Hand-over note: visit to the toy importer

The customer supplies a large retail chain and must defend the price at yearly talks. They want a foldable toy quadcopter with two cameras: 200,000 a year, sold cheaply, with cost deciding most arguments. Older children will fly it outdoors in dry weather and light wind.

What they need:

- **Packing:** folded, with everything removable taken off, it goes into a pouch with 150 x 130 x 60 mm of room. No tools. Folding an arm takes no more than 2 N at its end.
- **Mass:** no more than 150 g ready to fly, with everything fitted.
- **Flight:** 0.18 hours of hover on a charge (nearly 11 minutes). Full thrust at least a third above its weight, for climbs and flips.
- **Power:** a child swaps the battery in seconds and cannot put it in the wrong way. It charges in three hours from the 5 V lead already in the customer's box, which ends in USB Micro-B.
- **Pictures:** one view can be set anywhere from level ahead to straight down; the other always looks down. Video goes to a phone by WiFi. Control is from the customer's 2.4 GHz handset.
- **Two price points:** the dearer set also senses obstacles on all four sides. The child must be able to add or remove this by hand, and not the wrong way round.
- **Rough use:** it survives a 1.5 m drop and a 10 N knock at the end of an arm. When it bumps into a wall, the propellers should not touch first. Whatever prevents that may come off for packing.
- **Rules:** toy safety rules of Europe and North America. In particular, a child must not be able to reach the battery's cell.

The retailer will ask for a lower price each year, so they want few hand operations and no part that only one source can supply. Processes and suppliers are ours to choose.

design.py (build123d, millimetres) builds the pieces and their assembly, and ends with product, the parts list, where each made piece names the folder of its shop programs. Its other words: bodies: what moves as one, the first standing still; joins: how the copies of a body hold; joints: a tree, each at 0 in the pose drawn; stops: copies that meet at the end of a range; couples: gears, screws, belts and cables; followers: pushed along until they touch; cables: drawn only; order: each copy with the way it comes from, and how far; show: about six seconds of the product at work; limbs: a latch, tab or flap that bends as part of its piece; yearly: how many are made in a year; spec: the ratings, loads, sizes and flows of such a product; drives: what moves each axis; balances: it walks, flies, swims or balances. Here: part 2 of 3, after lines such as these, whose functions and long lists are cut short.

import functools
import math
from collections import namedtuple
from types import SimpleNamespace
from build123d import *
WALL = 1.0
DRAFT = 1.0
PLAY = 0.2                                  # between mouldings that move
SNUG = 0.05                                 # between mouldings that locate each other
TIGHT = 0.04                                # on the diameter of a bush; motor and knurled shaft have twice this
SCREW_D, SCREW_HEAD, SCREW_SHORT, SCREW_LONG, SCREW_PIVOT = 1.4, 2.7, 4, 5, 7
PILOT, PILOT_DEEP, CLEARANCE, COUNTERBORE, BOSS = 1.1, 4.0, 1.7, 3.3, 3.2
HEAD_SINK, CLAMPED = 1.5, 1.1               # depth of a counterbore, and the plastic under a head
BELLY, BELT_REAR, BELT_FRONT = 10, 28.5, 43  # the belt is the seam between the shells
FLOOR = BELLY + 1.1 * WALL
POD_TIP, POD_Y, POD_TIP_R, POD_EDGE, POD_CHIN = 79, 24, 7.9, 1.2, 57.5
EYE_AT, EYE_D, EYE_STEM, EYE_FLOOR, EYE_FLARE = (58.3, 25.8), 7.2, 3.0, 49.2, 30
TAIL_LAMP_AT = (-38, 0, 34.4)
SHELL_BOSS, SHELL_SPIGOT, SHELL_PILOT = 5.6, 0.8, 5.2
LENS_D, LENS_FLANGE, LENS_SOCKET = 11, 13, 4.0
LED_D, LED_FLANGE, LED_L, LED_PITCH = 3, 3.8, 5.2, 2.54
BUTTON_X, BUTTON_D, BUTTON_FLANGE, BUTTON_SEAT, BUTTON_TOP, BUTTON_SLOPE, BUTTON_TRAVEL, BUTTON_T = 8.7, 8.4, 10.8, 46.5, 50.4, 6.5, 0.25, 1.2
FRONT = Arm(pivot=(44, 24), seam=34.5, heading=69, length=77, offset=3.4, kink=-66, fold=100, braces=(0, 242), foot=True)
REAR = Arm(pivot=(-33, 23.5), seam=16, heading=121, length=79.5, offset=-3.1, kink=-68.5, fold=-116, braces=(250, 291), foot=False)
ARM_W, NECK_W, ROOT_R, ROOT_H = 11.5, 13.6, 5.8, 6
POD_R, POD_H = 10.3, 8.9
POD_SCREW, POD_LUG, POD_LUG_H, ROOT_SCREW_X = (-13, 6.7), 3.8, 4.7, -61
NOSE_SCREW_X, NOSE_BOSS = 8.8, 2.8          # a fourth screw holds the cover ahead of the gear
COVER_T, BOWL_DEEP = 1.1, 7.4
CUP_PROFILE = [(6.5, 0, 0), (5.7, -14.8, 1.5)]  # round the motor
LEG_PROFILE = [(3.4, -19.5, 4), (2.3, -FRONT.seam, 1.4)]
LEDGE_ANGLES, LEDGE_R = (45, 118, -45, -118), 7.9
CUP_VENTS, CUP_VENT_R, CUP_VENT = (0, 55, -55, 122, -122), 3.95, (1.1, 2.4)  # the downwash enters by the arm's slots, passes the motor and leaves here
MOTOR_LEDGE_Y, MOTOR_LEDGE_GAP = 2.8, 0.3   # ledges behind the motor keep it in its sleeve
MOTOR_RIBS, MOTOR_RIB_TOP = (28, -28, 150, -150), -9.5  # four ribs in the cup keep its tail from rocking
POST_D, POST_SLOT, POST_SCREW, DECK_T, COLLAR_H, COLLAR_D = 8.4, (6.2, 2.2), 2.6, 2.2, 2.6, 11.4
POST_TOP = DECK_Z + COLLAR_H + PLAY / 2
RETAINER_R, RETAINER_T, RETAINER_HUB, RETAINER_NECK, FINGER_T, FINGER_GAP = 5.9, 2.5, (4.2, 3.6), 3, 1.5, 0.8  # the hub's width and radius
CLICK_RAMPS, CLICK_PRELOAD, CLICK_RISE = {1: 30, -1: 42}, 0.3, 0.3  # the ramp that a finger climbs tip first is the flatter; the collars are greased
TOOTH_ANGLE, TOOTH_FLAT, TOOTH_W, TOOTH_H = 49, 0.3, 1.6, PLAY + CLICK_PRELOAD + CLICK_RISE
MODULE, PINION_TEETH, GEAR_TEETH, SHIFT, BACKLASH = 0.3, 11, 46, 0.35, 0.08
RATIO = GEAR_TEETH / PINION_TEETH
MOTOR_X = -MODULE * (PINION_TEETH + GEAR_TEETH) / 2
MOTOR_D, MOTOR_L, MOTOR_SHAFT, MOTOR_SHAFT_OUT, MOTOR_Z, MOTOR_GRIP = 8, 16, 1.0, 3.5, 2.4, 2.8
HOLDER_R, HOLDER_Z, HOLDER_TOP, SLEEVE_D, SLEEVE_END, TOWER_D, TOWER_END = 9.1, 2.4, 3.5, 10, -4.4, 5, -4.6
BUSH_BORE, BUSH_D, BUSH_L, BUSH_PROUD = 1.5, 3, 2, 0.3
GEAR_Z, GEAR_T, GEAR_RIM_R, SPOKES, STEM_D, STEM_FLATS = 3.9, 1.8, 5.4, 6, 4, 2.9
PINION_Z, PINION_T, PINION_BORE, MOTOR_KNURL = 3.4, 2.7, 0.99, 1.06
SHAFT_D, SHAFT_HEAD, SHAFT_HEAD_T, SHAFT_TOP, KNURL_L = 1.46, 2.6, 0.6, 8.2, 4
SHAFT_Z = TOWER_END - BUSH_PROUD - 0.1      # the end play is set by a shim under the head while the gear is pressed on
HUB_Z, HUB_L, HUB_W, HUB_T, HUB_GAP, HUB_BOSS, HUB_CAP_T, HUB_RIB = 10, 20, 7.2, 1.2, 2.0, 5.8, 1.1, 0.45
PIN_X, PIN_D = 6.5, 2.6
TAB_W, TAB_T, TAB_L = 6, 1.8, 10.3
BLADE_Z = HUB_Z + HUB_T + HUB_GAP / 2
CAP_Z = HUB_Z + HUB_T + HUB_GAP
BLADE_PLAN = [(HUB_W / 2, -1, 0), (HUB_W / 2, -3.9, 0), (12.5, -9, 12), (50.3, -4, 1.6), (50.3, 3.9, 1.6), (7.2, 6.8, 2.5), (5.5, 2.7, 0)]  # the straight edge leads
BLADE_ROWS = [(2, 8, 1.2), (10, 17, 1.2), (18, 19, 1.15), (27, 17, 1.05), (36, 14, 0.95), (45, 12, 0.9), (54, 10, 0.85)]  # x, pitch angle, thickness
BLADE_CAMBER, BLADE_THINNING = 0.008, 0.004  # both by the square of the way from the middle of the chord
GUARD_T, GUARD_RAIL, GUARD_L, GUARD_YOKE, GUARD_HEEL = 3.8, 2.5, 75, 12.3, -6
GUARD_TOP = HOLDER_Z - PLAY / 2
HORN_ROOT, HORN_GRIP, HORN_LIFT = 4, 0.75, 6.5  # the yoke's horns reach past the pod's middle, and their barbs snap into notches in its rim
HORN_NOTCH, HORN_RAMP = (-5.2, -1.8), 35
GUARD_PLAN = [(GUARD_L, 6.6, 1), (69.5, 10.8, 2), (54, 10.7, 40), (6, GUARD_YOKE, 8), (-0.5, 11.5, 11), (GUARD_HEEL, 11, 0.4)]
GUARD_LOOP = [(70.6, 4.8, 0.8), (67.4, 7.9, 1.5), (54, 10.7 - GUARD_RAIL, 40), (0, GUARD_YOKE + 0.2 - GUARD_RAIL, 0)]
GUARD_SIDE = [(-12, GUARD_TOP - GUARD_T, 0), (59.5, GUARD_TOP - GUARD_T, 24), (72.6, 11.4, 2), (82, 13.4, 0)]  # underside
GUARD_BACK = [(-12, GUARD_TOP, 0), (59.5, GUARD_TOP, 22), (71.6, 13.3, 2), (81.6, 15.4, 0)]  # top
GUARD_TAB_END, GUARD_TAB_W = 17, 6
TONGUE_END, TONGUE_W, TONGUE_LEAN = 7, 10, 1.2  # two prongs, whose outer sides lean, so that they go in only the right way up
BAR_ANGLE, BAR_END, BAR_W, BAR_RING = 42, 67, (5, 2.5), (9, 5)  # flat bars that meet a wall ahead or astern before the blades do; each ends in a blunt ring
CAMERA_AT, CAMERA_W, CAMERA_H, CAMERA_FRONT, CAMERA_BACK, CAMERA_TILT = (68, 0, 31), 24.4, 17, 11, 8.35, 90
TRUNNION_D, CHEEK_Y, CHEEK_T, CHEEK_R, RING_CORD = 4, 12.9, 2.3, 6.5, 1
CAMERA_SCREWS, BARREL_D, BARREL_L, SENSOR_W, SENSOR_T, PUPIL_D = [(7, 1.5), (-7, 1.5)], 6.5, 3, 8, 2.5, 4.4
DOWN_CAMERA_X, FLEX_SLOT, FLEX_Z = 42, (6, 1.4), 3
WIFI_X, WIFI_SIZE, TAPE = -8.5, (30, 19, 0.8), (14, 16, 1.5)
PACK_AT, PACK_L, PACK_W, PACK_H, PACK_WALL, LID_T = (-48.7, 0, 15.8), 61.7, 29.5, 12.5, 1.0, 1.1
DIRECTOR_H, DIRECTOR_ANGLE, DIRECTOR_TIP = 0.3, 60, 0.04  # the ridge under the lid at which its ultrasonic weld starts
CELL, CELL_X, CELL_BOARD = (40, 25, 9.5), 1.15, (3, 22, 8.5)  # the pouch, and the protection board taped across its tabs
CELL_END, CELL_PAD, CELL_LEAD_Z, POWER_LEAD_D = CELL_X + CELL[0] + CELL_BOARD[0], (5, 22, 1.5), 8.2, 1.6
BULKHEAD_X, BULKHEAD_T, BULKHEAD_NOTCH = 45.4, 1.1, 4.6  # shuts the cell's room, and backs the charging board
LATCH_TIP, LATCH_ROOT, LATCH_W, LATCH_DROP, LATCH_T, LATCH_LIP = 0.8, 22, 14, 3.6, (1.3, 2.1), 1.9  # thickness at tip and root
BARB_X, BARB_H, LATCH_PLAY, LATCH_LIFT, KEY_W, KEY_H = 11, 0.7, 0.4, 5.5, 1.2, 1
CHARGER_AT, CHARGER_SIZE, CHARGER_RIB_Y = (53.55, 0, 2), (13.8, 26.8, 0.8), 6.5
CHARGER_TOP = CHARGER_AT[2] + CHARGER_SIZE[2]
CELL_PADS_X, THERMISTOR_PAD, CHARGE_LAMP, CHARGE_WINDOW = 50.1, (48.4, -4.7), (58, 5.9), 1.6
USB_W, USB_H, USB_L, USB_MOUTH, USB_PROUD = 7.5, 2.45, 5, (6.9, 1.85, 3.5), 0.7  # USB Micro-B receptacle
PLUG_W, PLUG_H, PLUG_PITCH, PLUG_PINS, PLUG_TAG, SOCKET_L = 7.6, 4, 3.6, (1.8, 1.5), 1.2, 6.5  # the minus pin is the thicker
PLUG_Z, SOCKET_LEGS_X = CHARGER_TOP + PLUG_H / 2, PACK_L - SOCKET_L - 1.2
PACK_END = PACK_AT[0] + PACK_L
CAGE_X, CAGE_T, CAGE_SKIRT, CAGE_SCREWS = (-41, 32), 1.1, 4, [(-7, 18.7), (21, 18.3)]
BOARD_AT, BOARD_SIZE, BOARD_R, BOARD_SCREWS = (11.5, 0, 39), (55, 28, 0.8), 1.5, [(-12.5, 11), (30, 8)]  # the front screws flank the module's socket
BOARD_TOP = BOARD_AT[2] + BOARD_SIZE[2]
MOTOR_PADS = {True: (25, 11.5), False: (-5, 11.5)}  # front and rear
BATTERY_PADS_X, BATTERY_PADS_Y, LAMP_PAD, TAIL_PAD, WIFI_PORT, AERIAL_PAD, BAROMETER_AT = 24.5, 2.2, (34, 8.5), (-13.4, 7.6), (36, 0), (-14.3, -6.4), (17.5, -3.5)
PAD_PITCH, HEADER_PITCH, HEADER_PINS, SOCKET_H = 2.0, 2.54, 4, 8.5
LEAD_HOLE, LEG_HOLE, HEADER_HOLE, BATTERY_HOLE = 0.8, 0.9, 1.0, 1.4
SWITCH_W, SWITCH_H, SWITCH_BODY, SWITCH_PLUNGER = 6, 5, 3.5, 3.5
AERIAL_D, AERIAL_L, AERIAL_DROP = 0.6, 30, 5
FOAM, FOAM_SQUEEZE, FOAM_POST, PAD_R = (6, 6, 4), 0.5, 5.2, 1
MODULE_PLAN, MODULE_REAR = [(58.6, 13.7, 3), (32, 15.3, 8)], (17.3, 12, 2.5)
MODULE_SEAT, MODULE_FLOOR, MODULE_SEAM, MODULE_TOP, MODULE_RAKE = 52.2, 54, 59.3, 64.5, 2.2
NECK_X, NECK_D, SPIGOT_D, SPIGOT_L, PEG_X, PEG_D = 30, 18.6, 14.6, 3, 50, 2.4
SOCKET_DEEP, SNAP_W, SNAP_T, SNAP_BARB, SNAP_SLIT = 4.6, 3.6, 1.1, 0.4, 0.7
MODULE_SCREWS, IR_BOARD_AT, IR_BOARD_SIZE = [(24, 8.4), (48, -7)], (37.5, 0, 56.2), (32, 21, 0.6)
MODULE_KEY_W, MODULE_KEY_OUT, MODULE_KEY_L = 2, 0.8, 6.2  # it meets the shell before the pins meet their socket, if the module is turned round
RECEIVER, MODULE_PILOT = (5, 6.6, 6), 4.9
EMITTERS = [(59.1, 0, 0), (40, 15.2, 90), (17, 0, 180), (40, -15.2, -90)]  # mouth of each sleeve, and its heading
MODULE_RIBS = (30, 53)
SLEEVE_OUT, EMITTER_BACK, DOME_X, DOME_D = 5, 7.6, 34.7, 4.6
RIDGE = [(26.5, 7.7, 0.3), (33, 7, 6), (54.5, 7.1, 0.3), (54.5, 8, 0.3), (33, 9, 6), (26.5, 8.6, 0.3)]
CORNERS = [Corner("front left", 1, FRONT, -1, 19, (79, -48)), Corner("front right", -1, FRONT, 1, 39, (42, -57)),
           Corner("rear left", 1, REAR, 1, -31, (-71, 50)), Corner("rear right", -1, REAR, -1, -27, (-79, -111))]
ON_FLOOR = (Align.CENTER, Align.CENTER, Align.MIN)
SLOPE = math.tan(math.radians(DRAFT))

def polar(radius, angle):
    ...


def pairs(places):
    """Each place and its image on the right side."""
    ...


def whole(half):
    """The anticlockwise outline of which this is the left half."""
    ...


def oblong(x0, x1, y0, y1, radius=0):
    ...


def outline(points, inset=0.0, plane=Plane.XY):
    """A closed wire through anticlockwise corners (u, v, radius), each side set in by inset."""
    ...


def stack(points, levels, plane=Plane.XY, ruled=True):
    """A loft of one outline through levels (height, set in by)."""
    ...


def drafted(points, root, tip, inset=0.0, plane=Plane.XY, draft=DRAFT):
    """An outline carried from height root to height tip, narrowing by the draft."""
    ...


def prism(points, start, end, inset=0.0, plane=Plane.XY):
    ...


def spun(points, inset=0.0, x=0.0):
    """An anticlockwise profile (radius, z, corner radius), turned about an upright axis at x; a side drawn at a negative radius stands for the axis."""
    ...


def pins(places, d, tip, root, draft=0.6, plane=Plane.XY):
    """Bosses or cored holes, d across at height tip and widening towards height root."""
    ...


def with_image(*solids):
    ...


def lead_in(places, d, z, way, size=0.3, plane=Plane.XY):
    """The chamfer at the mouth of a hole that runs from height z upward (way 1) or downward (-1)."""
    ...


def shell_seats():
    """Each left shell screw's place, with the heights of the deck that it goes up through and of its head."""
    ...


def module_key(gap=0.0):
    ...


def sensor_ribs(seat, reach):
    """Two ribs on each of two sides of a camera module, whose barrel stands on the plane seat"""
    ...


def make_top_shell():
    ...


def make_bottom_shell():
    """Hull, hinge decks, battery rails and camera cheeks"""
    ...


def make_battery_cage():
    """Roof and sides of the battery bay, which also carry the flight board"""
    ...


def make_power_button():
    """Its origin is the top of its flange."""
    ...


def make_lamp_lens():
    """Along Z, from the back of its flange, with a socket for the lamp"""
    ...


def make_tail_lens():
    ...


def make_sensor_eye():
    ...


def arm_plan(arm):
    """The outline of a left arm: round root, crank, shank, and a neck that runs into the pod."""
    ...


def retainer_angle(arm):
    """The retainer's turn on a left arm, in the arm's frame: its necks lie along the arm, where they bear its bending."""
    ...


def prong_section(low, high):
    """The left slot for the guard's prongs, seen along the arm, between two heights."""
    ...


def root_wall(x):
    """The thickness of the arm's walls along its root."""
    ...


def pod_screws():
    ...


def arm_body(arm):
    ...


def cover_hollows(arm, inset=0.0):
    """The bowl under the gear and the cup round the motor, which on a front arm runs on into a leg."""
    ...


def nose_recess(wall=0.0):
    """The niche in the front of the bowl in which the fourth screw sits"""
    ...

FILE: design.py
@functools.cache
def arm_cover(arm):
    """Closes the arm from below, holds the motor holder up and forms the foot"""
    seat = HEAD_SINK - COVER_T
    with BuildPart() as cover:
        add(stack(arm_plan(arm), [(-COVER_T, 0.5), (-COVER_T / 2, 0.05), (0, 0)]))
        add(pins(pairs([POD_SCREW]), POD_LUG, -COVER_T, 0, 0))
        add(cover_hollows(arm))
        add(cover_hollows(arm, WALL), mode=Mode.SUBTRACT)
        add(nose_recess(WALL) & cover_hollows(arm, WALL / 2))
        add(nose_recess(), mode=Mode.SUBTRACT)
        lips = [[(x, ARM_W / 2 - root_wall(x) - 3 * SNUG) for x in (start, start + 6)] for start in (-56, -38)]
        add(with_image(*(prism([(x0, y0 - 0.9, 0), (x1, y1 - 0.9, 0), (x1, y1, 0), (x0, y0, 0)], 0, 1.4) for (x0, y0), (x1, y1) in lips)))
        bounds = cover_hollows(arm, WALL / 2).fuse(Solid.make_cylinder(POD_R - WALL - 0.15, HOLDER_Z + 1))
        bounds = bounds.cut(Solid.make_cylinder(20, 5).cut(Solid.make_cylinder(POD_R - WALL - 0.15, 5)))
        ribs = [Rot(0, 0, angle) * drafted(oblong(LEDGE_R - 1, POD_R, -0.65, 0.65), -BOWL_DEEP, HOLDER_Z, draft=0.6) for angle in LEDGE_ANGLES]
        rest = MOTOR_Z - MOTOR_L - MOTOR_LEDGE_GAP
        ribs += with_image(drafted(oblong(MOTOR_X - 0.65, MOTOR_X + 0.65, MOTOR_LEDGE_Y, CUP_PROFILE[0][0]), LEG_PROFILE[0][1], rest, draft=0.6))
        can, low = MOTOR_D / 2 + SNUG, LEG_PROFILE[0][1]
        side = [(can - 0.05, low, 0), (can + 3, low, 0), (can + 3, MOTOR_RIB_TOP, 0), (can + 0.5, MOTOR_RIB_TOP, 0), (can + 0.05, MOTOR_RIB_TOP - 1, 0)]
        guide = (drafted(oblong(0, 10, -0.6, 0.6), low - 1, 0, draft=0.6) & prism(side, -1, 1, plane=Plane.XZ)).solid()
        ribs += [Pos(MOTOR_X, 0) * Rot(0, 0, angle) * guide for angle in MOTOR_RIBS]
        add(Part(ribs) & bounds)
        with BuildSketch(Plane.XY.offset(MOTOR_Z - MOTOR_L)):
            with Locations(*[Location(polar(CUP_VENT_R, angle) + Vector(MOTOR_X, 0), angle) for angle in CUP_VENTS]):
                SlotOverall(CUP_VENT[1], CUP_VENT[0], rotation=90)
        extrude(amount=-7, mode=Mode.SUBTRACT)
        add(pins([(ROOT_SCREW_X, 0)], COUNTERBORE + 1.8, seat + CLAMPED, -0.1))
        add(pins([(ROOT_SCREW_X, 0)], COUNTERBORE, seat, -COVER_T - 1), mode=Mode.SUBTRACT)
        add(pins([(ROOT_SCREW_X, 0), *pod_screws()], CLEARANCE, 3, -COVER_T - 0.1, 0), mode=Mode.SUBTRACT)
    return cover.part


def make_front_left_arm():
    return arm_body(FRONT)


def make_front_right_arm():
    return mirror(arm_body(FRONT), about=Plane.XZ)


def make_rear_left_arm():
    return arm_body(REAR)


def make_rear_right_arm():
    return mirror(arm_body(REAR), about=Plane.XZ)


def make_front_left_cover():
    return arm_cover(FRONT)


def make_front_right_cover():
    return mirror(arm_cover(FRONT), about=Plane.XZ)


def make_rear_left_cover():
    return arm_cover(REAR)


def make_rear_right_cover():
    return mirror(arm_cover(REAR), about=Plane.XZ)


def make_pivot_retainer():
    """Its hub is screwed on the post, and the leads pass beside it. Two necks bear on the collar, and a springy finger runs round from each"""
    inner = RETAINER_R - FINGER_T
    flank = lambda way: [(way * TOOTH_FLAT / 2, -TOOTH_H, 0), (way * TOOTH_W / 2, (TOOTH_W - TOOTH_FLAT) / 2 * math.tan(math.radians(CLICK_RAMPS[way])) - TOOTH_H, 0), (way * TOOTH_W / 2, 0.1, 0)]
    tooth = flank(1) + flank(-1)[::-1]
    with BuildPart() as retainer:
        with BuildSketch(mode=Mode.PRIVATE) as hub:
            Circle(RETAINER_HUB[1])
            Rectangle(RETAINER_HUB[0], 2 * RETAINER_R, mode=Mode.INTERSECT)
        with BuildSketch() as plan:
            Circle(RETAINER_R)
            Circle(inner, mode=Mode.SUBTRACT)
            with Locations(*[(side * (RETAINER_NECK + FINGER_GAP) / 2, side * RETAINER_R) for side in (1, -1)]):  # frees each finger's tip
                Rectangle(FINGER_GAP, 4 * FINGER_T, mode=Mode.SUBTRACT)
            add(hub.sketch)
            Rectangle(RETAINER_NECK, 2 * inner + FINGER_T)
            fillet([v for v in plan.vertices() if abs(math.hypot(v.X, v.Y) - inner) < 0.01 and v.X * v.Y < 0], 0.4)
            with Locations((0, POST_SCREW), (0, -POST_SCREW)):
                Circle(CLEARANCE / 2 - 0.1, mode=Mode.SUBTRACT)
        extrude(amount=RETAINER_T)
        add([Rot(0, 0, TOOTH_ANGLE + half) * prism(tooth, inner + SNUG, COLLAR_D / 2, plane=Plane.YZ) for half in (0, 180)])
    return retainer.part


def make_guard():
    """Two deep rails that sweep up past the blade tips, and a flat bar on each side, on a yoke. Its prongs and the barbs of its horns hold it level in the pod."""
    low, tip = GUARD_SIDE[0][1] - 1, POD_R - HORN_GRIP
    edge = Vector(HORN_NOTCH[1], math.sqrt(POD_R ** 2 - HORN_NOTCH[1] ** 2))          # of the pod's notch, on which the barb's ramp bears
    ramp = lambda y: (edge.X + (y - edge.Y) / math.tan(math.radians(HORN_RAMP)), y, 0)
    barb = [(GUARD_HEEL + 0.3, POD_R + 0.3, 0), (HORN_NOTCH[0] + 0.4, tip, 0), ramp(tip), ramp(POD_R + 0.3)]
    with BuildPart() as guard:
        add(stack(whole(GUARD_PLAN), [(low, -low * SLOPE), (0, 0), (18, 0.2)]))
        loop = stack(whole(GUARD_LOOP), [(low - 1, low * SLOPE), (0, 0), (19, -0.2)])
        add(loop.cut(*pins([(0, 0)], 2 * GUARD_YOKE, 20, low - 2, 0), prism(oblong(0, GUARD_TAB_END, -GUARD_TAB_W / 2, GUARD_TAB_W / 2, 0.8), low - 2, 20)), mode=Mode.SUBTRACT)
        with BuildSketch(Plane.XY.offset(low - 1)):                                 # the yoke embraces the pod
            Circle(POD_R + SNUG)
            Rectangle(POD_R, 2 * (POD_R - 0.3), align=(Align.MAX, Align.CENTER))
        extrude(amount=25, mode=Mode.SUBTRACT)
        add(prism(GUARD_SIDE + GUARD_BACK[::-1], -20, 20, plane=Plane.XZ), mode=Mode.INTERSECT)
        add(prism(oblong(GUARD_YOKE + 0.1, GUARD_TAB_END + 1, -GUARD_TAB_W / 2 - 0.5, GUARD_TAB_W / 2 + 0.5), low, 0), mode=Mode.SUBTRACT)  # room for a finger nail under the tab
        prong = [outline(prong_section(-SNUG, HOLDER_Z - SNUG), inset, Plane.YZ.offset(x)) for x, inset in ((TONGUE_END, 0.4), (TONGUE_END + 0.8, SNUG), (POD_R + 0.6, SNUG))]
        add(with_image(Solid.make_loft(prong, True), prism(barb, 0, GUARD_TOP)))
        bar = [(GUARD_YOKE - 1, -BAR_W[0] / 2, 0), (BAR_END, -BAR_W[1] / 2, 0), (BAR_END, BAR_W[1] / 2, 0), (GUARD_YOKE - 1, BAR_W[0] / 2, 0)]
        aside, (ring, bore) = Rot(0, 0, BAR_ANGLE), BAR_RING
        add(with_image(aside * drafted(bar, 0, GUARD_TOP, draft=0.6), aside * pins([(BAR_END, 0)], ring, GUARD_TOP, 0)[0]))
        add(with_image(aside * pins([(BAR_END, 0)], bore, -0.1, GUARD_TOP + 0.1)[0]), mode=Mode.SUBTRACT)
    return guard.part


# ---------------------------------------------------------------- rotor drive

def make_motor_holder():
    """Carries motor and bushes at the gears' centre distance"""
    with BuildPart() as holder:
        with BuildSketch(Plane.XY.offset(HOLDER_Z)):
            Circle(HOLDER_R)
            with Locations((MOTOR_X, 0)):
                Circle(SLEEVE_D / 2 + 0.2)
            with Locations((0, HOLDER_R), (0, -HOLDER_R)):
                Rectangle(1.25, 2 * (HOLDER_R - LEDGE_R - 0.2), mode=Mode.SUBTRACT)
            with Locations((0.5, 5.2), (0.5, -5.2)):
                Circle(1.8, mode=Mode.SUBTRACT)
            with Locations((NOSE_SCREW_X, 0)):
                Circle(NOSE_BOSS / 2 + 0.3, mode=Mode.SUBTRACT)
        extrude(amount=HOLDER_TOP - HOLDER_Z)
        add(pins([(MOTOR_X, 0)], SLEEVE_D, SLEEVE_END, HOLDER_Z, DRAFT) + pins([(0, 0)], TOWER_D, TOWER_END, HOLDER_Z, DRAFT))
        add(drafted(oblong(MOTOR_X + MOTOR_D / 2, -BUSH_D / 2, -0.7, 0.7), HOLDER_Z, TOWER_END + 0.5))
        deep = BUSH_L - BUSH_PROUD
        holes = pins([(MOTOR_X, 0)], MOTOR_D - 2 * TIGHT, MOTOR_Z, MOTOR_Z - MOTOR_GRIP, 0) + pins([(MOTOR_X, 0)], MOTOR_D - 2 * TIGHT, MOTOR_Z - MOTOR_GRIP, SLEEVE_END, 0.8)
        holes += pins([(MOTOR_X, 0)], 4.6, HOLDER_TOP, 0, 0) + pins([(0, 0)], 2.2, HOLDER_TOP, TOWER_END, 0.8)
        holes += pins([(0, 0)], BUSH_D - TIGHT, HOLDER_TOP - deep, HOLDER_TOP, 0) + pins([(0, 0)], BUSH_D - TIGHT, TOWER_END + deep, TOWER_END, 0)
        add(holes, mode=Mode.SUBTRACT)
        add(lead_in([(MOTOR_X, 0)], MOTOR_D, SLEEVE_END, 1) + lead_in([(0, 0)], BUSH_D - TIGHT, TOWER_END, 1) + lead_in([(0, 0)], BUSH_D - TIGHT, HOLDER_TOP, -1), mode=Mode.SUBTRACT)
    return holder.part


def gear_face(teeth, shift):
    """Involute teeth of 20 degrees, the first on +X."""
    pressure = math.radians(20)
    pitch = MODULE * teeth / 2
    base, tip, root = pitch * math.cos(pressure), pitch + MODULE * (1 + shift), pitch - MODULE * (1.25 - shift)
    involute = lambda angle: math.tan(angle) - angle
    thick = MODULE * (math.pi / 2 + 2 * shift * math.tan(pressure)) - BACKLASH * (shift < 0)
    half = lambda r: math.degrees(thick / (2 * pitch) + involute(pressure) - involute(math.acos(min(base / r, 1))))
    start, edges = max(base, root), []
    radii = [start + (tip - start) * share for share in (0, 0.15, 0.4, 0.7, 1)]
    for k in range(teeth):
        at, step = k * 360 / teeth, 360 / teeth
        rise, fall = [polar(r, at - half(r)) for r in radii], [polar(r, at + half(r)) for r in reversed(radii)]
        edges += [Edge.make_spline(rise), Edge.make_line(rise[-1], fall[0]), Edge.make_spline(fall)]
        gap = [polar(root, at + half(start)), polar(root, at + step / 2), polar(root, at + step - half(start))]
        edges.append(Edge.make_three_point_arc(*gap))
        if root < base:
            edges += [Edge.make_line(fall[-1], gap[0]), Edge.make_line(gap[2], polar(start, at + step - half(start)))]
    return Face(Wire(edges))


def make_main_gear():
    """Spoked, with a stem whose flats drive the propeller"""
    with BuildPart() as gear:
        with BuildSketch(Plane.XY.offset(GEAR_Z)):
            add(gear_face(GEAR_TEETH, -SHIFT))
            Circle(GEAR_RIM_R, mode=Mode.SUBTRACT)
            with PolarLocations(GEAR_RIM_R / 2, SPOKES):
                Rectangle(GEAR_RIM_R + 0.2, 1.1)
            Circle(STEM_D / 2 + 0.3)
        extrude(amount=GEAR_T)
        add(pins([(0, 0)], STEM_D + 0.2, HUB_Z, GEAR_Z + GEAR_T))
        with BuildSketch(Plane.XY.offset(HUB_Z)):
            Circle(STEM_D / 2 - 0.2)
            Rectangle(STEM_FLATS, STEM_D, mode=Mode.INTERSECT)
        extrude(amount=CAP_Z - HUB_Z - 0.2)
        chamfer(gear.edges().group_by(Axis.Z)[-1], 0.25)
        add(pins([(0, 0)], SHAFT_D - 2 * TIGHT, SHAFT_TOP, GEAR_Z, 0) + pins([(0, 0)], PILOT, CAP_Z, GEAR_Z, 0), mode=Mode.SUBTRACT)
        add(lead_in([(0, 0)], SHAFT_D - 2 * TIGHT, GEAR_Z, 1, 0.25), mode=Mode.SUBTRACT)
    return gear.part


def make_pinion():
    """Pressed on the knurl of the motor's shaft"""
    with BuildPart() as pinion:
        with BuildSketch():
            add(gear_face(PINION_TEETH, SHIFT))
            Circle(PINION_BORE / 2, mode=Mode.SUBTRACT)
        extrude(amount=PINION_T)
    return pinion.part


def make_rotor_shaft():
    """Its head takes the thrust under the lower bush; its tip is knurled for the gear"""
    with BuildPart() as shaft:
        Cylinder(SHAFT_D / 2, SHAFT_TOP - SHAFT_Z, align=ON_FLOOR)
        chamfer(shaft.edges().group_by(Axis.Z)[-1], 0.2)
        add(pins([(0, 0)], SHAFT_HEAD, -SHAFT_HEAD_T, 0, 0))
        fillet(shaft.edges().group_by(Axis.Z)[0], 0.25)
    return shaft.part


# ---------------------------------------------------------------- propeller

def make_hub():
    """The lower plate, with the blades' pins. Flats drive it, so no torque reaches its screw."""
    with BuildPart() as hub:
        with BuildSketch():
            SlotOverall(HUB_L, HUB_W)
        extrude(amount=HUB_T)
        with BuildSketch(Plane.XY.offset(HUB_T)):
            Circle(HUB_BOSS / 2)
        extrude(amount=HUB_GAP)
        with BuildSketch(Plane.XY.offset(HUB_T)):
            with GridLocations(2 * PIN_X, 0, 2, 1):
                Circle(PIN_D / 2)
        extrude(amount=HUB_GAP + HUB_CAP_T)
        chamfer(hub.edges().group_by(Axis.Z)[-1], 0.3)
        with BuildSketch():                                                         # fits the gear's stem
            Circle(STEM_D / 2 - 0.2 + SNUG)
            Rectangle(STEM_FLATS + SNUG, STEM_D, mode=Mode.INTERSECT)
        extrude(amount=HUB_T + HUB_GAP, mode=Mode.SUBTRACT)
    return hub.part


def make_hub_cap():
    with BuildPart() as cap:
        with BuildSketch():
            SlotOverall(HUB_L, HUB_W)
        extrude(amount=HUB_CAP_T + HUB_RIB)
        with BuildSketch(Plane.XY.offset(HUB_CAP_T)):                               # pockets leave a rim, three rings and the ribs between them
            SlotOverall(HUB_L - 1.6, HUB_W - 1.6)
            with GridLocations(PIN_X, 0, 3, 1):
                Circle(PIN_D / 2 + 0.85, mode=Mode.SUBTRACT)
            Rectangle(HUB_L, 0.9, mode=Mode.SUBTRACT)
            with GridLocations(PIN_X, 0, 3, 1):
                Rectangle(0.9, HUB_W, mode=Mode.SUBTRACT)
            Circle(SCREW_HEAD / 2 + 0.1)
        extrude(amount=HUB_RIB, mode=Mode.SUBTRACT)
        with BuildSketch():
            Circle(CLEARANCE / 2 - 0.1)
            with GridLocations(2 * PIN_X, 0, 2, 1):
                Circle(PIN_D / 2 + SNUG)
        extrude(amount=HUB_CAP_T + HUB_RIB, mode=Mode.SUBTRACT)
    return cap.part


def blade_line(pitch, y):
    """The height of the blade's mean line at y across it."""
    return y * math.tan(math.radians(pitch)) - BLADE_CAMBER * y * y


def blade(spin):
    """A twisted, cambered blade on a flat tab; its origin is on the pin."""
    sections = []
    for x, pitch, thick in BLADE_ROWS:
        chord = (-9.5, -5, -1, 3, 7.5)
        upper, lower = ([(x, y, blade_line(pitch, y) + way * (thick - BLADE_THINNING * y * y) / 2) for y in chord] for way in (1, -1))
        sections.append(Wire([Edge.make_spline(upper), Edge.make_line(upper[-1], lower[-1]), Edge.make_spline(lower[::-1]), Edge.make_line(lower[0], upper[0])]))
    half = TAB_W / 2
    tab = whole([(TAB_L, 1.7, 1.9), (6, half, 6), (-half, half, half)])
    with BuildPart() as part:
        add(Solid.make_loft(sections))
        add(prism(BLADE_PLAN, -8, 8), mode=Mode.INTERSECT)
        add(prism(tab, -TAB_T / 2, TAB_T / 2))
        bead = prism(tab, 0, TAB_T / 2 + 0.45).cut(prism(oblong(-5, 5.7, -5, 5), -1, 3))
        add(bead)
        add(prism(tab, TAB_T / 2, 3, 0.85), mode=Mode.SUBTRACT)
        Hole((PIN_D + PLAY) / 2)
        if spin < 0:
            mirror(about=Plane.XZ, mode=Mode.REPLACE)
    return part.part


def make_ccw_blade():
    return blade(1)


def make_cw_blade():
    return blade(-1)


# ---------------------------------------------------------------- front camera, about its tilt axis

def camera_section():
    return oblong(-CAMERA_W / 2, CAMERA_W / 2, -CAMERA_H / 2, CAMERA_H / 2, 2.5)


def trunnions(way):
    """The half of both trunnions that lies ahead of (way 1) or behind (-1) the housing's seam."""
    end = CHEEK_Y + CHEEK_T
    rods = pins([(0, 0)], TRUNNION_D, CAMERA_W / 2 - 0.6, end, 0, Plane.XZ)[0]
    rods = rods.chamfer(0.3, None, rods.edges().filter_by(GeomType.CIRCLE).sort_by(Axis.Y)[:1])
    return with_image((rods & prism(oblong(min(0, 5 * way), max(0, 5 * way), -20, 20), -5, 5)).solid())


def camera_front_skin(inset=0.0):
    nose = oblong(-9.6, 9.6, -7, 7, 2.5)
    return Solid.make_loft([outline(camera_section(), inset, Plane.YZ.offset(-inset)), outline(camera_section(), inset + 0.08, Plane.YZ.offset(3.8 - inset / 5)),
                            outline(nose, inset, Plane.YZ.offset(CAMERA_FRONT - 0.6 - inset * 0.7)), outline(nose, inset + 0.7 - inset * 0.4, Plane.YZ.offset(CAMERA_FRONT - inset * 1.3))], True)


def make_camera_front():
    seat = CAMERA_FRONT - 1.3 * WALL
    with BuildPart() as front:
        add(camera_front_skin())
        add(camera_front_skin(WALL), mode=Mode.SUBTRACT)
        add(trunnions(1))
        add(pins([(0, 0)], BARREL_D + 2, seat - BARREL_L + 0.4, seat + 0.1, 0, Plane.YZ) + pins(CAMERA_SCREWS, BOSS, -SHELL_SPIGOT, seat + 0.1, plane=Plane.YZ))
        add(Part(sensor_ribs(Plane((seat, 0, 0), x_dir=(0, 1, 0), z_dir=(-1, 0, 0)).location, CAMERA_H / 2)) & camera_front_skin(WALL / 2))
        holes = pins([(0, 0)], BARREL_D + 2 * SNUG, seat, 0, 0, Plane.YZ) + pins([(0, 0)], PUPIL_D + 0.4, seat - 0.1, CAMERA_FRONT + 1, 30, Plane.YZ)
        add(holes + pins(CAMERA_SCREWS, PILOT, PILOT_DEEP - SHELL_SPIGOT, -2, 0, Plane.YZ), mode=Mode.SUBTRACT)
        with BuildSketch(Plane.YZ.offset(CAMERA_FRONT)):                            # the sunk face round the lens
            RectangleRounded(14, 9.6, 1.5)
        extrude(amount=-0.3, mode=Mode.SUBTRACT)
    return front.part


def camera_back_skin(inset=0.0):
    """Square at the top, where it stops the camera level, and round below, where it passes the hull."""
    side = [(-CAMERA_BACK, -CAMERA_BACK + 0.1, CAMERA_BACK - 0.2), (4, -CAMERA_BACK - 0.05, 0), (4, CAMERA_H, 0), (-CAMERA_BACK, CAMERA_H, 0)]
    cup = stack(camera_section(), [(inset, inset), (inset / 2 - 6, inset + 0.12), (inset / 2 - CAMERA_BACK - 1, inset + 2.6)], Plane.YZ)
    return (cup & prism(side, -20, 20, inset, Plane.XZ)).solid()


def make_camera_back():
    """Closes the camera, and lets its flat cable out"""
    seat = -SHELL_SPIGOT - CLAMPED
    with BuildPart() as back:
        add(camera_back_skin())
        add(camera_back_skin(1.15 * WALL), mode=Mode.SUBTRACT)
        add(trunnions(-1))
        add([boss & camera_back_skin(WALL / 2) for boss in pins(CAMERA_SCREWS, SHELL_BOSS, 0, -CAMERA_BACK, plane=Plane.YZ)])
        holes = pins(CAMERA_SCREWS, COUNTERBORE, seat, -CAMERA_BACK - 1, plane=Plane.YZ) + pins(CAMERA_SCREWS, CLEARANCE, 1, seat - 1, 0, Plane.YZ) + pins(CAMERA_SCREWS, BOSS + 0.2, -SHELL_SPIGOT, 1, 8, Plane.YZ)
        add(holes, mode=Mode.SUBTRACT)
        with BuildSketch(Plane.YZ.offset(-CAMERA_BACK - 1)):
            with Locations((0, FLEX_Z)):
                SlotOverall(*FLEX_SLOT)
        extrude(amount=3, mode=Mode.SUBTRACT)
    return back.part


# ---------------------------------------------------------------- battery

def pack_plan():
    return oblong(0, PACK_L, -PACK_W / 2, PACK_W / 2, 1.4)


def pack_notches(reach=1):
    """The ways for the battery socket, in the front wall, and for the charging socket, in the left one."""
    def notch(middle, width):
        return [(middle - width / 2 - 0.1, CHARGER_TOP - 0.1, 0), (middle + width / 2 + 0.1, CHARGER_TOP - 0.1, 0), (middle + width / 2 + 0.6, PACK_H + 1, 0), (middle - width / 2 - 0.6, PACK_H + 1, 0)]

    return [prism(notch(0, PLUG_W), PACK_L - 1.5, PACK_L + reach, plane=Plane.YZ), prism(notch(CHARGER_AT[0], USB_W), -PACK_W / 2 - reach, 1.5 - PACK_W / 2, plane=Plane.XZ)]


def latch_gap(reach=1):
    """The room between the floor and the latch, into which the latch is pressed."""
    tip, root = (thick - LATCH_DROP for thick in LATCH_T)
    return [(-reach, tip, 0), (LATCH_TIP, tip, 0), (LATCH_ROOT, root, 0.55), (LATCH_ROOT, -0.28, 0.55), (LATCH_TIP, 0, 0), (-reach, 0, 0)]


def latch_width():
    return drafted(oblong(-30, PACK_L, -LATCH_W / 2, LATCH_W / 2), PACK_WALL, -LATCH_DROP - LATCH_LIP - 1, draft=0.6)


def make_battery_tray():
    """A shut room for the cell, and one ahead of it for the charging board, but for its outer end"""
    rim, under = PACK_H - LID_T, -LATCH_DROP
    # the latch lies under the floor, which stops it; the thumb presses it up, and draws the pack out by its lip
    latch = [(LATCH_TIP, 0.3, 0), (LATCH_TIP, under, 0), (LATCH_TIP + 0.1, under - LATCH_LIP, 0.4), (LATCH_TIP + 1.6, under - LATCH_LIP, 0.4), (LATCH_TIP + 1.9, under, 0.5),
             (BARB_X, under, 0), (BARB_X, under - BARB_H, 0), (BARB_X + 0.6, under - BARB_H, 0), (BARB_X + 3, under, 0), (LATCH_ROOT + 1.9, under, 1), (LATCH_ROOT + 2.3, 0.3, 0)]
    with BuildPart() as tray:
        add(stack(pack_plan(), [(0, 0.6), (0.5, 0.13), (rim, 0)]))
        add(drafted(pack_plan(), PACK_H, PACK_WALL, PACK_WALL, draft=0.6), mode=Mode.SUBTRACT)
        add(prism(latch, -LATCH_W, LATCH_W, plane=Plane.XZ).cut(prism(latch_gap(), -LATCH_W, LATCH_W, plane=Plane.XZ)) & latch_width())
        # the key: upside down, it meets the tail of the top shell as the pack is offered
        add(drafted(oblong(LATCH_ROOT + 1, PACK_L - 0.7, -KEY_W / 2, KEY_W / 2), 0, -KEY_H))
        # the bulkhead, with a notch for the cell's leads, and the ribs under the board
        half = PACK_W / 2 - PACK_WALL / 2
        add(drafted(oblong(BULKHEAD_X - 0.1, BULKHEAD_X + BULKHEAD_T + 0.05, -half, half), PACK_WALL / 2, rim - 0.9, draft=0.6))
        add(drafted(oblong(BULKHEAD_X - 1, BULKHEAD_X + 2, -BULKHEAD_NOTCH, BULKHEAD_NOTCH), rim, CELL_LEAD_Z - POWER_LEAD_D), mode=Mode.SUBTRACT)
        add(with_image(drafted(oblong(BULKHEAD_X + 0.5, PACK_L - PACK_WALL / 2, CHARGER_RIB_Y - 0.5, CHARGER_RIB_Y + 0.5), PACK_WALL / 2, CHARGER_AT[2])))
        add(pack_notches(), mode=Mode.SUBTRACT)
    return tray.part


def make_battery_lid():
    """Its origin is on the tray's rim. Its lip holds the cell's end down, and leaves the middle room to swell"""
    rim, x, y = PACK_H - LID_T, CHARGER_AT[0], PACK_W / 2
    foot = DIRECTOR_TIP + 2 * DIRECTOR_H * math.tan(math.radians(DIRECTOR_ANGLE / 2))
    with BuildPart() as lid:
        add(stack(pack_plan(), [(0, 0), (0.7, 0.02), (LID_T, 0.4)]))
        add(prism(pack_plan(), -0.8, 0, PACK_WALL + 2 * SNUG).cut(prism(pack_plan(), -1, 1, PACK_WALL + LID_T + 2 * SNUG)))
        # the energy director runs round over the middle of the tray's rim; it is drawn as moulded, and melts until the lid seats
        outer, inner = (stack(pack_plan(), [(-DIRECTOR_H, (PACK_WALL + side * DIRECTOR_TIP) / 2), (0, (PACK_WALL + side * foot) / 2)]) for side in (-1, 1))
        add(outer.cut(inner))
        # two tabs close the notches, and hold the board down by its sockets
        add(drafted(oblong(PACK_L - 1.6, PACK_L - 0.1, -PLUG_W / 2, PLUG_W / 2), 0, CHARGER_TOP + PLUG_H + SNUG - rim, draft=0.6))
        add(drafted(oblong(x - USB_W / 2, x + USB_W / 2, y - 1.6, y - 0.1), 0, CHARGER_TOP + USB_H + SNUG - rim, draft=0.6))
        add(pins([CHARGE_LAMP], CHARGE_WINDOW, LID_T + 1, -1, 0), mode=Mode.SUBTRACT)
    return lid.part


# ---------------------------------------------------------------- obstacle module

def module_plan(rake=0.0):
    x, y, radius = MODULE_REAR
    return whole([*MODULE_PLAN, (x + rake, y, radius)])


def module_skin(way, inset=0.0):
    """The cap (way 1) or the base (-1), or with an inset the room in it."""
    if way > 0:
        levels = [(MODULE_SEAM - inset, 0, 0), (MODULE_TOP - 1.6 - inset * 0.3, 0.3, MODULE_RAKE * 0.75), (MODULE_TOP - 0.5 - inset * 0.8, 0.7, MODULE_RAKE * 0.9), (MODULE_TOP - inset, 1.7 - inset / 2, MODULE_RAKE)]
    else:
        levels = [(MODULE_FLOOR + inset, 1.3 - inset / 2, 0), (MODULE_FLOOR + 1.2 + inset * 0.4, 0.15, 0), (MODULE_SEAM + inset, 0, 0)]
    return Solid.make_loft([outline(module_plan(rake), by + inset * 1.05, Plane.XY.offset(z)) for z, by, rake in levels], True)


def emitter_tubes(d, start, end):
    """Level tubes round the four emitters, measured inward from their mouths."""
    return [Solid.make_cylinder(d / 2, end - start, Plane(Vector(x, y, MODULE_SEAM) - polar(start, heading), x_dir=(0, 0, 1), z_dir=-polar(1, heading))) for x, y, heading in EMITTERS]

def module_half(way):
    """What cap and base share: the shell, with half of each emitter's sleeve."""
    with BuildPart() as half:
        add(module_skin(way))
        add(emitter_tubes(SLEEVE_OUT, 0, 2.8))
        add(module_skin(way, WALL), mode=Mode.SUBTRACT)
        add(emitter_tubes(LED_D + PLAY, -1, 4), mode=Mode.SUBTRACT)
        split(bisect_by=Plane.XY.offset(MODULE_SEAM), keep=Keep.TOP if way > 0 else Keep.BOTTOM)
    return half.part


def make_module_cap():
    board_top = IR_BOARD_AT[2] + IR_BOARD_SIZE[2]
    with BuildPart() as cap:
        add(module_half(1))
        add(with_image(stack(RIDGE, [(MODULE_TOP - 0.1, 0), (MODULE_TOP + 0.4, 0.25)])))
        add(pins([(DOME_X, 0)], DOME_D + 1.6, MODULE_TOP + 0.4, MODULE_TOP - 0.1, 30))
        add(pins(MODULE_SCREWS, BOSS, board_top, MODULE_TOP - WALL / 2))
        well = oblong(DOME_X - RECEIVER[0] / 2, DOME_X + RECEIVER[0] / 2, -RECEIVER[1] / 2, RECEIVER[1] / 2, 0.1)  # stands on the board, and shuts the emitters' light out of the receiver
        add(drafted(well, MODULE_TOP - WALL / 2, board_top, -WALL - PLAY - 0.1, draft=0.6).cut(drafted(well, board_top - 1, MODULE_TOP, -PLAY, draft=0.6)))
        add(pins(MODULE_SCREWS, PILOT, board_top + MODULE_PILOT, MODULE_FLOOR, 0) + pins([(DOME_X, 0)], DOME_D + PLAY, MODULE_TOP + 1, MODULE_TOP - 2, 0), mode=Mode.SUBTRACT)
        add(pins(pairs([(MODULE_REAR[0] + 1.7, 6.5)]), 1, MODULE_TOP, MODULE_SEAM + 0.5, 0), mode=Mode.SUBTRACT)
    return cap.part


def snap_window():
    """Holds both snap fingers of the module, and the ways by which the mould reaches their barbs"""
    reach = SPIGOT_D / 2 + SNAP_BARB + 2 * PLAY
    return drafted(oblong(NECK_X - reach, NECK_X + reach, -SNAP_W / 2, SNAP_W / 2), MODULE_FLOOR + WALL + 0.1, MODULE_SEAT - SOCKET_DEEP - 2, draft=2.3)


def snap_fingers():
    """Their barbs lead in at 25 degrees and let go at 45."""
    r, catch, top = SPIGOT_D / 2, MODULE_SEAT - SOCKET_DEEP + SNUG, MODULE_FLOOR + WALL
    side = [(r - SNAP_T + 0.05, catch - 1.7, 0), (r - 0.05, catch - 1.7, 0), (r + SNAP_BARB, catch - 0.7, 0), (r + SNAP_BARB, catch - SNAP_BARB, 0), (r, catch, 0), (r - 0.1, top, 0), (r - SNAP_T - 0.1, top, 0)]
    return (spun(side, x=NECK_X) & snap_window()).solids()


def make_module_base():
    """Plugs into the top shell by a spigot and a peg, and two fingers snap under its socket"""
    floor = MODULE_FLOOR + WALL
    with BuildPart() as base:
        add(module_half(-1))
        add(pins([(NECK_X, 0)], SPIGOT_D, MODULE_SEAT - SPIGOT_L, MODULE_SEAT, 0) + pins([(PEG_X, 0)], PEG_D, MODULE_SEAT - SPIGOT_L, MODULE_SEAT, 0))
        chamfer(base.edges().group_by(Axis.Z)[0], 0.3)
        add(pins([(NECK_X, 0)], NECK_D, MODULE_SEAT, MODULE_FLOOR) + pins([(PEG_X, 0)], PEG_D + 1.4, MODULE_SEAT, MODULE_FLOOR))
        add(drafted(module_key(), MODULE_SEAT, MODULE_SEAT - MODULE_KEY_L, draft=0.6))
        add(pins(MODULE_SCREWS, BOSS + 0.6, IR_BOARD_AT[2], floor))
        add(pins(MODULE_SCREWS, COUNTERBORE, MODULE_FLOOR, MODULE_SEAT - 0.1), mode=Mode.SUBTRACT)  # the neck makes way for the rear screw and its driver
        ribs = Part(with_image(*(drafted(oblong(x - 0.55, x + 0.55, 11.2, 16), floor - 0.2, MODULE_SEAM + 1, draft=0.6) for x in MODULE_RIBS)))
        add(ribs & prism(module_plan(), floor - 0.2, MODULE_SEAM, 0.7).fuse(prism(module_plan(), floor, MODULE_TOP, WALL + 0.2)))  # they locate the cap
        add(pins([(NECK_X, 0)], SPIGOT_D - 2 * WALL - 2 * PLAY, floor + 0.1, MODULE_SEAT - SPIGOT_L) + pins(MODULE_SCREWS, CLEARANCE, MODULE_SEAM, MODULE_FLOOR - 0.1, 0), mode=Mode.SUBTRACT)
        reach, side = SPIGOT_D / 2 + SNAP_BARB + PLAY, SNAP_W / 2 + SNAP_SLIT      # the slits beside the fingers
        add([snap_window(), drafted(oblong(NECK_X - reach, NECK_X + reach, -side, side), MODULE_SEAT - SPIGOT_L, MODULE_FLOOR)], mode=Mode.SUBTRACT)
        add(snap_fingers())
    return base.part


# ---------------------------------------------------------------- boards and pads

def row(x, y, count, pitch, across=True):
    """Evenly spaced pins about a middle, across the craft or along it."""
    steps = [(k - (count - 1) / 2) * pitch for k in range(count)]
    return [(x, y + step) if across else (x + step, y) for step in steps]


def emitter_feet():
    """Where each emitter's legs turn down into the board, and its heading."""
    return [(*tuple(Vector(x, y) - polar(EMITTER_BACK, heading))[:2], heading) for x, y, heading in EMITTERS]


def bare_board(at, size, holes):
    with BuildPart() as board:
        with BuildSketch():
            RectangleRounded(size[0], size[1], BOARD_R)
            for d, places in holes:
                with Locations(*[(x - at[0], y - at[1]) for x, y in places]):
                    Circle(d / 2, mode=Mode.SUBTRACT)
        extrude(amount=size[2])
    return board.part


def make_flight_board():
    wires = [p for x, y in [*pairs([*MOTOR_PADS.values(), LAMP_PAD]), TAIL_PAD] for p in row(x, y, 2, PAD_PITCH, False)] + [AERIAL_PAD]
    return bare_board(BOARD_AT, BOARD_SIZE, [(CLEARANCE, pairs(BOARD_SCREWS)), (HEADER_HOLE, row(NECK_X, 0, HEADER_PINS, HEADER_PITCH)), (LEAD_HOLE, wires), (BATTERY_HOLE, pairs([(BATTERY_PADS_X, BATTERY_PADS_Y)]))])


def make_infrared_board():
    legs = [p for x, y, heading in emitter_feet() for p in row(x, y, 2, LED_PITCH, heading % 180 == 0)] + row(DOME_X, 0, 3, LED_PITCH)
    return bare_board(IR_BOARD_AT, IR_BOARD_SIZE, [(CLEARANCE, MODULE_SCREWS), (HEADER_HOLE, row(NECK_X, 0, HEADER_PINS, HEADER_PITCH)), (LEG_HOLE, legs)])


def make_charging_board():
    power = [p for x in (CELL_PADS_X, SOCKET_LEGS_X) for p in row(x, 0, 2, PLUG_PITCH)]
    return bare_board(CHARGER_AT, CHARGER_SIZE, [(BATTERY_HOLE, power), (LEAD_HOLE, [THERMISTOR_PAD])])


def pad(size):
    with BuildPart() as foam:
        with BuildSketch():
            RectangleRounded(size[0], size[1], PAD_R)
        extrude(amount=size[2])
    return foam.part


def make_foam_tape():
    return pad(TAPE)


def make_cell_pad():
    return pad(CELL_PAD)


def make_barometer_foam():
    return pad(FOAM)


# ---------------------------------------------------------------- bought parts

def make_screw(length):
    with BuildPart() as screw:
        with BuildSketch(Plane.XZ):
            Polygon((0, -length), (0.15, -length), (SCREW_D / 2, 1.1 - length), (SCREW_D / 2, 0), (SCREW_HEAD / 2, 0), (SCREW_HEAD / 2, 0.65), (0.95, 1.15), (0, 1.15), align=None)
        revolve(axis=Axis.Z)
        with BuildSketch(Plane.XY.offset(0.5)):
            Rectangle(1.5, 0.35)
            Rectangle(0.35, 1.5)
        extrude(amount=1, mode=Mode.SUBTRACT)
    return screw.part


def make_motor_can():
    with BuildPart() as can:
        add(pins([(0, 0)], MOTOR_D, -MOTOR_L, 0, 0))
        fillet(can.edges().group_by(Axis.Z)[-1], 0.4)
        Cylinder(1.5, 0.5, align=ON_FLOOR)
        add(pins([(0, 0)], MOTOR_SHAFT + 0.06, 2 - MOTOR_L, 1, 0), mode=Mode.SUBTRACT)
    return can.part


def make_motor_shaft():
    with BuildPart() as shaft:
        add(pins([(0, 0)], MOTOR_SHAFT, 2.05 - MOTOR_L, MOTOR_SHAFT_OUT, 0))
        chamfer(shaft.edges().group_by(Axis.Z)[-1], 0.1)
        with BuildSketch(Plane.XY.offset(PINION_Z - MOTOR_Z + 0.3)):                # the ribs of its knurl
            RegularPolygon(MOTOR_KNURL / 2, 4)
            RegularPolygon(MOTOR_KNURL / 2, 4, rotation=45)
        extrude(amount=1.8)
    return shaft.part


def make_bush():
    with BuildPart() as bush:
        Cylinder(BUSH_D / 2, BUSH_L, align=ON_FLOOR)
        chamfer(bush.edges().filter_by(GeomType.CIRCLE), 0.15)
        Hole(BUSH_BORE / 2)
    return bush.part


def make_friction_ring():
    with BuildPart() as ring:
        Torus((TRUNNION_D + RING_CORD) / 2, RING_CORD / 2)
    return ring.part


def led_body():
    with BuildPart() as led:
        Cylinder(LED_D / 2, LED_L, align=ON_FLOOR)
        fillet(led.edges().group_by(Axis.Z)[-1], LED_D / 2 - 0.1)
        Cylinder(LED_FLANGE / 2, 1, align=ON_FLOOR)
    return led.part


def legs(places, side, z0, z1):
    return [prism(oblong(x - side / 2, x + side / 2, y - side / 2, y + side / 2), z0, z1) for x, y in places]


def make_lamp():
    with BuildPart() as lamp:
        add(led_body())
        add(legs(row(0, 0, 2, LED_PITCH), 0.5, -4, 0))
    return lamp.part


def make_aerial():
    """A quarter wave of tinned wire, from the board's underside down and back."""
    with BuildPart() as aerial:
        with BuildLine(Plane.XZ):
            FilletPolyline((0, BOARD_SIZE[2] + 0.3), (0, -AERIAL_DROP), (AERIAL_DROP - AERIAL_L, -AERIAL_DROP), radius=1.5)
        with BuildSketch(Plane.XY.offset(BOARD_SIZE[2] + 0.3)):
            Circle(AERIAL_D / 2)
        sweep()
    return aerial.part


def make_infrared_emitter():
    """Looks along X from the bend of its legs."""
    with BuildPart() as emitter:
        add(Pos(1.6, 0) * Rot(0, 90, 0) * led_body())
        add([prism(oblong(-0.25, 1.7, y - 0.25, y + 0.25), -0.25, 0.25) for _, y in row(0, 0, 2, LED_PITCH)])
        add(legs(row(0, 0, 2, LED_PITCH), 0.5, IR_BOARD_AT[2] - MODULE_SEAM - 0.3, 0))
    return emitter.part


def make_infrared_receiver():
    """Its origin is on the board's top."""
    with BuildPart() as receiver:
        Cylinder(DOME_D / 2, 10.6, align=ON_FLOOR)
        fillet(receiver.edges().group_by(Axis.Z)[-1], DOME_D / 2 - 0.1)
        Box(*RECEIVER, align=ON_FLOOR)
        add(legs(row(0, 0, 3, LED_PITCH), 0.5, -IR_BOARD_SIZE[2] - 0.3, 0))
    return receiver.part


def make_module_header():
    """Its origin is under the infrared board."""
    with BuildPart() as header:
        with Locations((0, 0, -2.5)):
            Box(2.5, HEADER_PINS * HEADER_PITCH, 2.5, align=ON_FLOOR)
        add(legs(row(0, 0, HEADER_PINS, HEADER_PITCH), 0.64, -13.3, 1.8))
    return header.part


def make_module_socket():
    with BuildPart() as socket:
        Box(2.5, HEADER_PINS * HEADER_PITCH, SOCKET_H, align=ON_FLOOR)
        add(legs(row(0, 0, HEADER_PINS, HEADER_PITCH), 0.66, 2, SOCKET_H), mode=Mode.SUBTRACT)
        add(legs(row(0, 0, HEADER_PINS, HEADER_PITCH), 0.6, -2.5, 0))
    return socket.part


def make_wifi_socket():
    """With the plug of the WiFi board's lead in it."""
    with BuildPart() as socket:
        Box(4.3, 6, 2.9, align=ON_FLOOR)
        with Locations((2.9, 0, 0.3)):
            Box(1.6, 5, 2.3, align=ON_FLOOR)
    return socket.part


def make_switch_body():
    with BuildPart() as body:
        Box(SWITCH_W, SWITCH_W, SWITCH_BODY, align=ON_FLOOR)
        with GridLocations(SWITCH_W + 1.4, 4.5, 2, 2):
            Box(1.6, 0.7, 0.3, align=ON_FLOOR)
        add(pins([(0, 0)], SWITCH_PLUNGER + 0.1, SWITCH_BODY - 1 - BUTTON_TRAVEL, SWITCH_BODY, 0), mode=Mode.SUBTRACT)
    return body.part


def make_switch_plunger():
    with BuildPart() as plunger:
        add(pins([(0, 0)], SWITCH_PLUNGER, SWITCH_BODY - 1, SWITCH_H, 0))
        chamfer(plunger.edges().group_by(Axis.Z)[-1], 0.15)
    return plunger.part


def make_camera_module():
    """Looks along Z from the front of its barrel."""
    with BuildPart() as module:
        Cylinder(PUPIL_D / 2, 0.8, align=ON_FLOOR)
        add(pins([(0, 0)], 1.8, 0.4, 0.9, 45), mode=Mode.SUBTRACT)
        add(pins([(0, 0)], BARREL_D, -BARREL_L, 0, 0))
        with Locations((0, 0, -BARREL_L - SENSOR_T)):
            Box(SENSOR_W, SENSOR_W, SENSOR_T, align=ON_FLOOR)
    return module.part


def make_wifi_board():
    """With its video chip, radio chip and the sockets of both cameras."""
    length, width, thick = WIFI_SIZE
    with BuildPart() as board:
        Box(length, width, thick, align=ON_FLOOR)
        with Locations((-1, 0, thick)):
            Box(9, 9, 0.9, align=ON_FLOOR)
        with Locations((-10.5, -4, thick)):
            Box(5, 5, 0.9, align=ON_FLOOR)
        with Locations((length / 2 - 2, 6, thick), (length / 2 - 2, -6, thick)):
            Box(3.5, 6, 1.2, align=ON_FLOOR)
    return board.part


def make_cell():
    with BuildPart() as cell:
        Box(*CELL, align=(Align.MIN, Align.CENTER, Align.MIN))
        fillet(cell.edges().filter_by(Axis.X), 1.5)
        with Locations((CELL[0], 0, CELL[2] / 2)):
            Box(*CELL_BOARD, align=(Align.MIN, Align.CENTER, Align.CENTER))
    return cell.part


def contact_pins(sizes, x0, x1):
    return [pins([place], d, x0, x1, 0, Plane.YZ)[0] for place, d in zip(row(0, 0, 2, PLUG_PITCH, False), sizes)]


def make_battery_socket():
    """Its origin is the middle of its mouth, which faces +X; its legs turn down through the charging board."""
    feet, side = row(SOCKET_LEGS_X - PACK_L, 0, 2, PLUG_PITCH), 0.9
    with BuildPart() as socket:
        Box(SOCKET_L, PLUG_W, PLUG_H, align=(Align.MAX, Align.CENTER, Align.CENTER))
        add(contact_pins([d + 0.04 for d in PLUG_PINS], -4.5, 0), mode=Mode.SUBTRACT)
        add([prism(oblong(x, -SOCKET_L, y - side / 2, y + side / 2), -side / 2, side / 2) for x, y in feet])
        add(legs(feet, side, CHARGER_AT[2] - PLUG_Z - 0.6, side / 2))
    return socket.part


def make_battery_plug():
    """Its origin is the middle of its face; its waist lies between the bottom shell's fork and the cage's end wall."""
    with BuildPart() as plug:
        Box(3.1, PLUG_W, PLUG_H, align=(Align.MIN, Align.CENTER, Align.CENTER))
        with Locations((0.475, 0), (2.625, 0)):
            Box(0.95, PLUG_W + 2.4, PLUG_H)
        add(contact_pins(PLUG_PINS, -4, 0) + contact_pins([PLUG_TAG] * 2, 3.1, 4.6))
    return plug.part


def make_charging_socket():
    """USB Micro-B. Its origin is under the middle of its mouth, which faces +Y."""
    width, height, deep = USB_MOUTH
    with BuildPart() as socket:
        Box(USB_W, USB_L, USB_H, align=(Align.CENTER, Align.MAX, Align.MIN))
        with BuildSketch(Plane.XZ):
            with Locations((0, USB_H / 2)):
                Polygon((-width / 2, height / 2), (-width / 2, -0.2), (0.75 - width / 2, -height / 2), (width / 2 - 0.75, -height / 2), (width / 2, -0.2), (width / 2, height / 2), align=None)
            with Locations((0, USB_H / 2 + 0.3)):
                Rectangle(5, 0.6, mode=Mode.SUBTRACT)
        extrude(amount=deep, mode=Mode.SUBTRACT)
    return socket.part


# ---------------------------------------------------------------- places

def up(z, x=0.0, y=0.0, turn=0.0):
    return Location((x, y, z), (0, 0, turn))


def down(z, x=0.0, y=0.0):
    """For a screw that is driven from below."""
    return Location((x, y, z), (180, 0, 0))


def arm_at(c):
    rotor = Vector(c.arm.pivot) + polar(c.arm.length, c.arm.heading) - polar(c.arm.offset, c.arm.heading + 90)
    return up(c.arm.seam, rotor.X, c.side * rotor.Y, c.side * c.arm.heading)


def rotor_at(c):
    return arm_at(c) * Rot(0, 0, c.hub - c.side * c.arm.heading)


def pinion_at(c):
    """Turned so that a gap faces the gear's tooth."""
    return arm_at(c) * up(PINION_Z, MOTOR_X, turn=(c.side * c.arm.heading + 180 - c.hub) * RATIO + 180 / PINION_TEETH)


def blade_at(c, k):
    return rotor_at(c) * Rot(0, 0, 180 * k) * up(BLADE_Z, PIN_X, turn=c.blades[k])


def post_at(c):
    return arm_at(c) * up(POST_TOP, -c.arm.length, c.side * c.arm.offset, c.side * retainer_angle(c.arm))


def lens_at(side):
    return Location((POD_TIP - 2 * WALL - SNUG, side * POD_Y, BELT_FRONT), (0, 90, 0))


def cover_screws(c):
    return [arm_at(c) * down(HEAD_SINK - COVER_T, ROOT_SCREW_X), *(arm_at(c) * down(-COVER_T, *p) for p in pod_screws())]


def spot(place, *point):
    return [round(v, 3) for v in (place * Pos(*point)).position]


def heading(place, *way):
    return [round(v, 3) for v in ((place * Pos(*way)).position - place.position).normalized()]


CAMERA, PACK, HOME = Pos(*CAMERA_AT), Pos(*PACK_AT), Location()
PLUG_AT = Pos(PACK_END, 0, PACK_AT[2] + PLUG_Z)
WIFI_Z = FLOOR + TAPE[2]

if __name__ == "__main__":
    short_screw, long_screw, pivot_screw = make_screw(SCREW_SHORT), make_screw(SCREW_LONG), make_screw(SCREW_PIVOT)
    bush, retainer, guard = make_bush(), make_pivot_retainer(), make_guard()
    holder, can, motor_shaft, pinion, gear, shaft = make_motor_holder(), make_motor_can(), make_motor_shaft(), make_pinion(), make_main_gear(), make_rotor_shaft()
    hub, hub_cap, cw_blade, ccw_blade = make_hub(), make_hub_cap(), make_cw_blade(), make_ccw_blade()
    lens, lamp, eye, ring, emitter, camera_module = make_lamp_lens(), make_lamp(), make_sensor_eye(), make_friction_ring(), make_infrared_emitter(), make_camera_module()
    front_left, front_right, rear_left, rear_right = map(arm_at, CORNERS)
    assembly = Compound(children=[
        HOME * make_bottom_shell(),  # Bottom shell-1
        HOME * make_top_shell(),  # Top shell-1
        *[down(head, x, y) * short_screw for x, y, _, head in pairs(shell_seats())],  # Shell screw
        HOME * make_battery_cage(),  # Battery cage-1
        *[up(BELT_REAR + CAGE_T, *p) * short_screw for p in pairs(CAGE_SCREWS)],  # Cage screw
        PLUG_AT * make_battery_plug(),  # Battery plug-1
        Pos(*BOARD_AT) * make_flight_board(),  # Flight board-1
        *[up(BOARD_TOP, *p) * short_screw for p in pairs(BOARD_SCREWS)],  # Board screw
        up(BOARD_TOP, *BAROMETER_AT) * make_barometer_foam(),  # Barometer foam-1
        up(BOARD_TOP, NECK_X) * make_module_socket(),  # Module socket-1
        up(BOARD_TOP, *WIFI_PORT) * make_wifi_socket(),  # WiFi socket-1
        up(BOARD_TOP, BUTTON_X) * make_switch_body(),  # Power switch-1
        up(BOARD_TOP, BUTTON_X) * make_switch_plunger(),  # Switch plunger-1
        up(BUTTON_SEAT, BUTTON_X) * make_power_button(),  # Power button-1
        *[lens_at(side) * lens for side in (1, -1)],  # Lamp lens
        *[lens_at(side) * up(-LENS_SOCKET - 0.3) * lamp for side in (1, -1)],  # Lamp
        HOME * make_tail_lens(),  # Tail lens-1
        Location(TAIL_LAMP_AT, (0, -90, 0)) * lamp,  # Tail lamp-1
        up(BOARD_AT[2], *AERIAL_PAD) * make_aerial(),  # Wire aerial-1
        *[up(EYE_FLOOR, *p) * eye for p in pairs([EYE_AT])],  # Dummy sensor eye
        up(FLOOR, WIFI_X) * make_foam_tape(),  # Foam tape-1
        up(WIFI_Z, WIFI_X) * make_wifi_board(),  # WiFi board-1
        down(FLOOR, DOWN_CAMERA_X) * camera_module,  # Downward camera-1
        CAMERA * make_camera_front(),  # Camera front shell-1
        CAMERA * make_camera_back(),  # Camera back shell-1
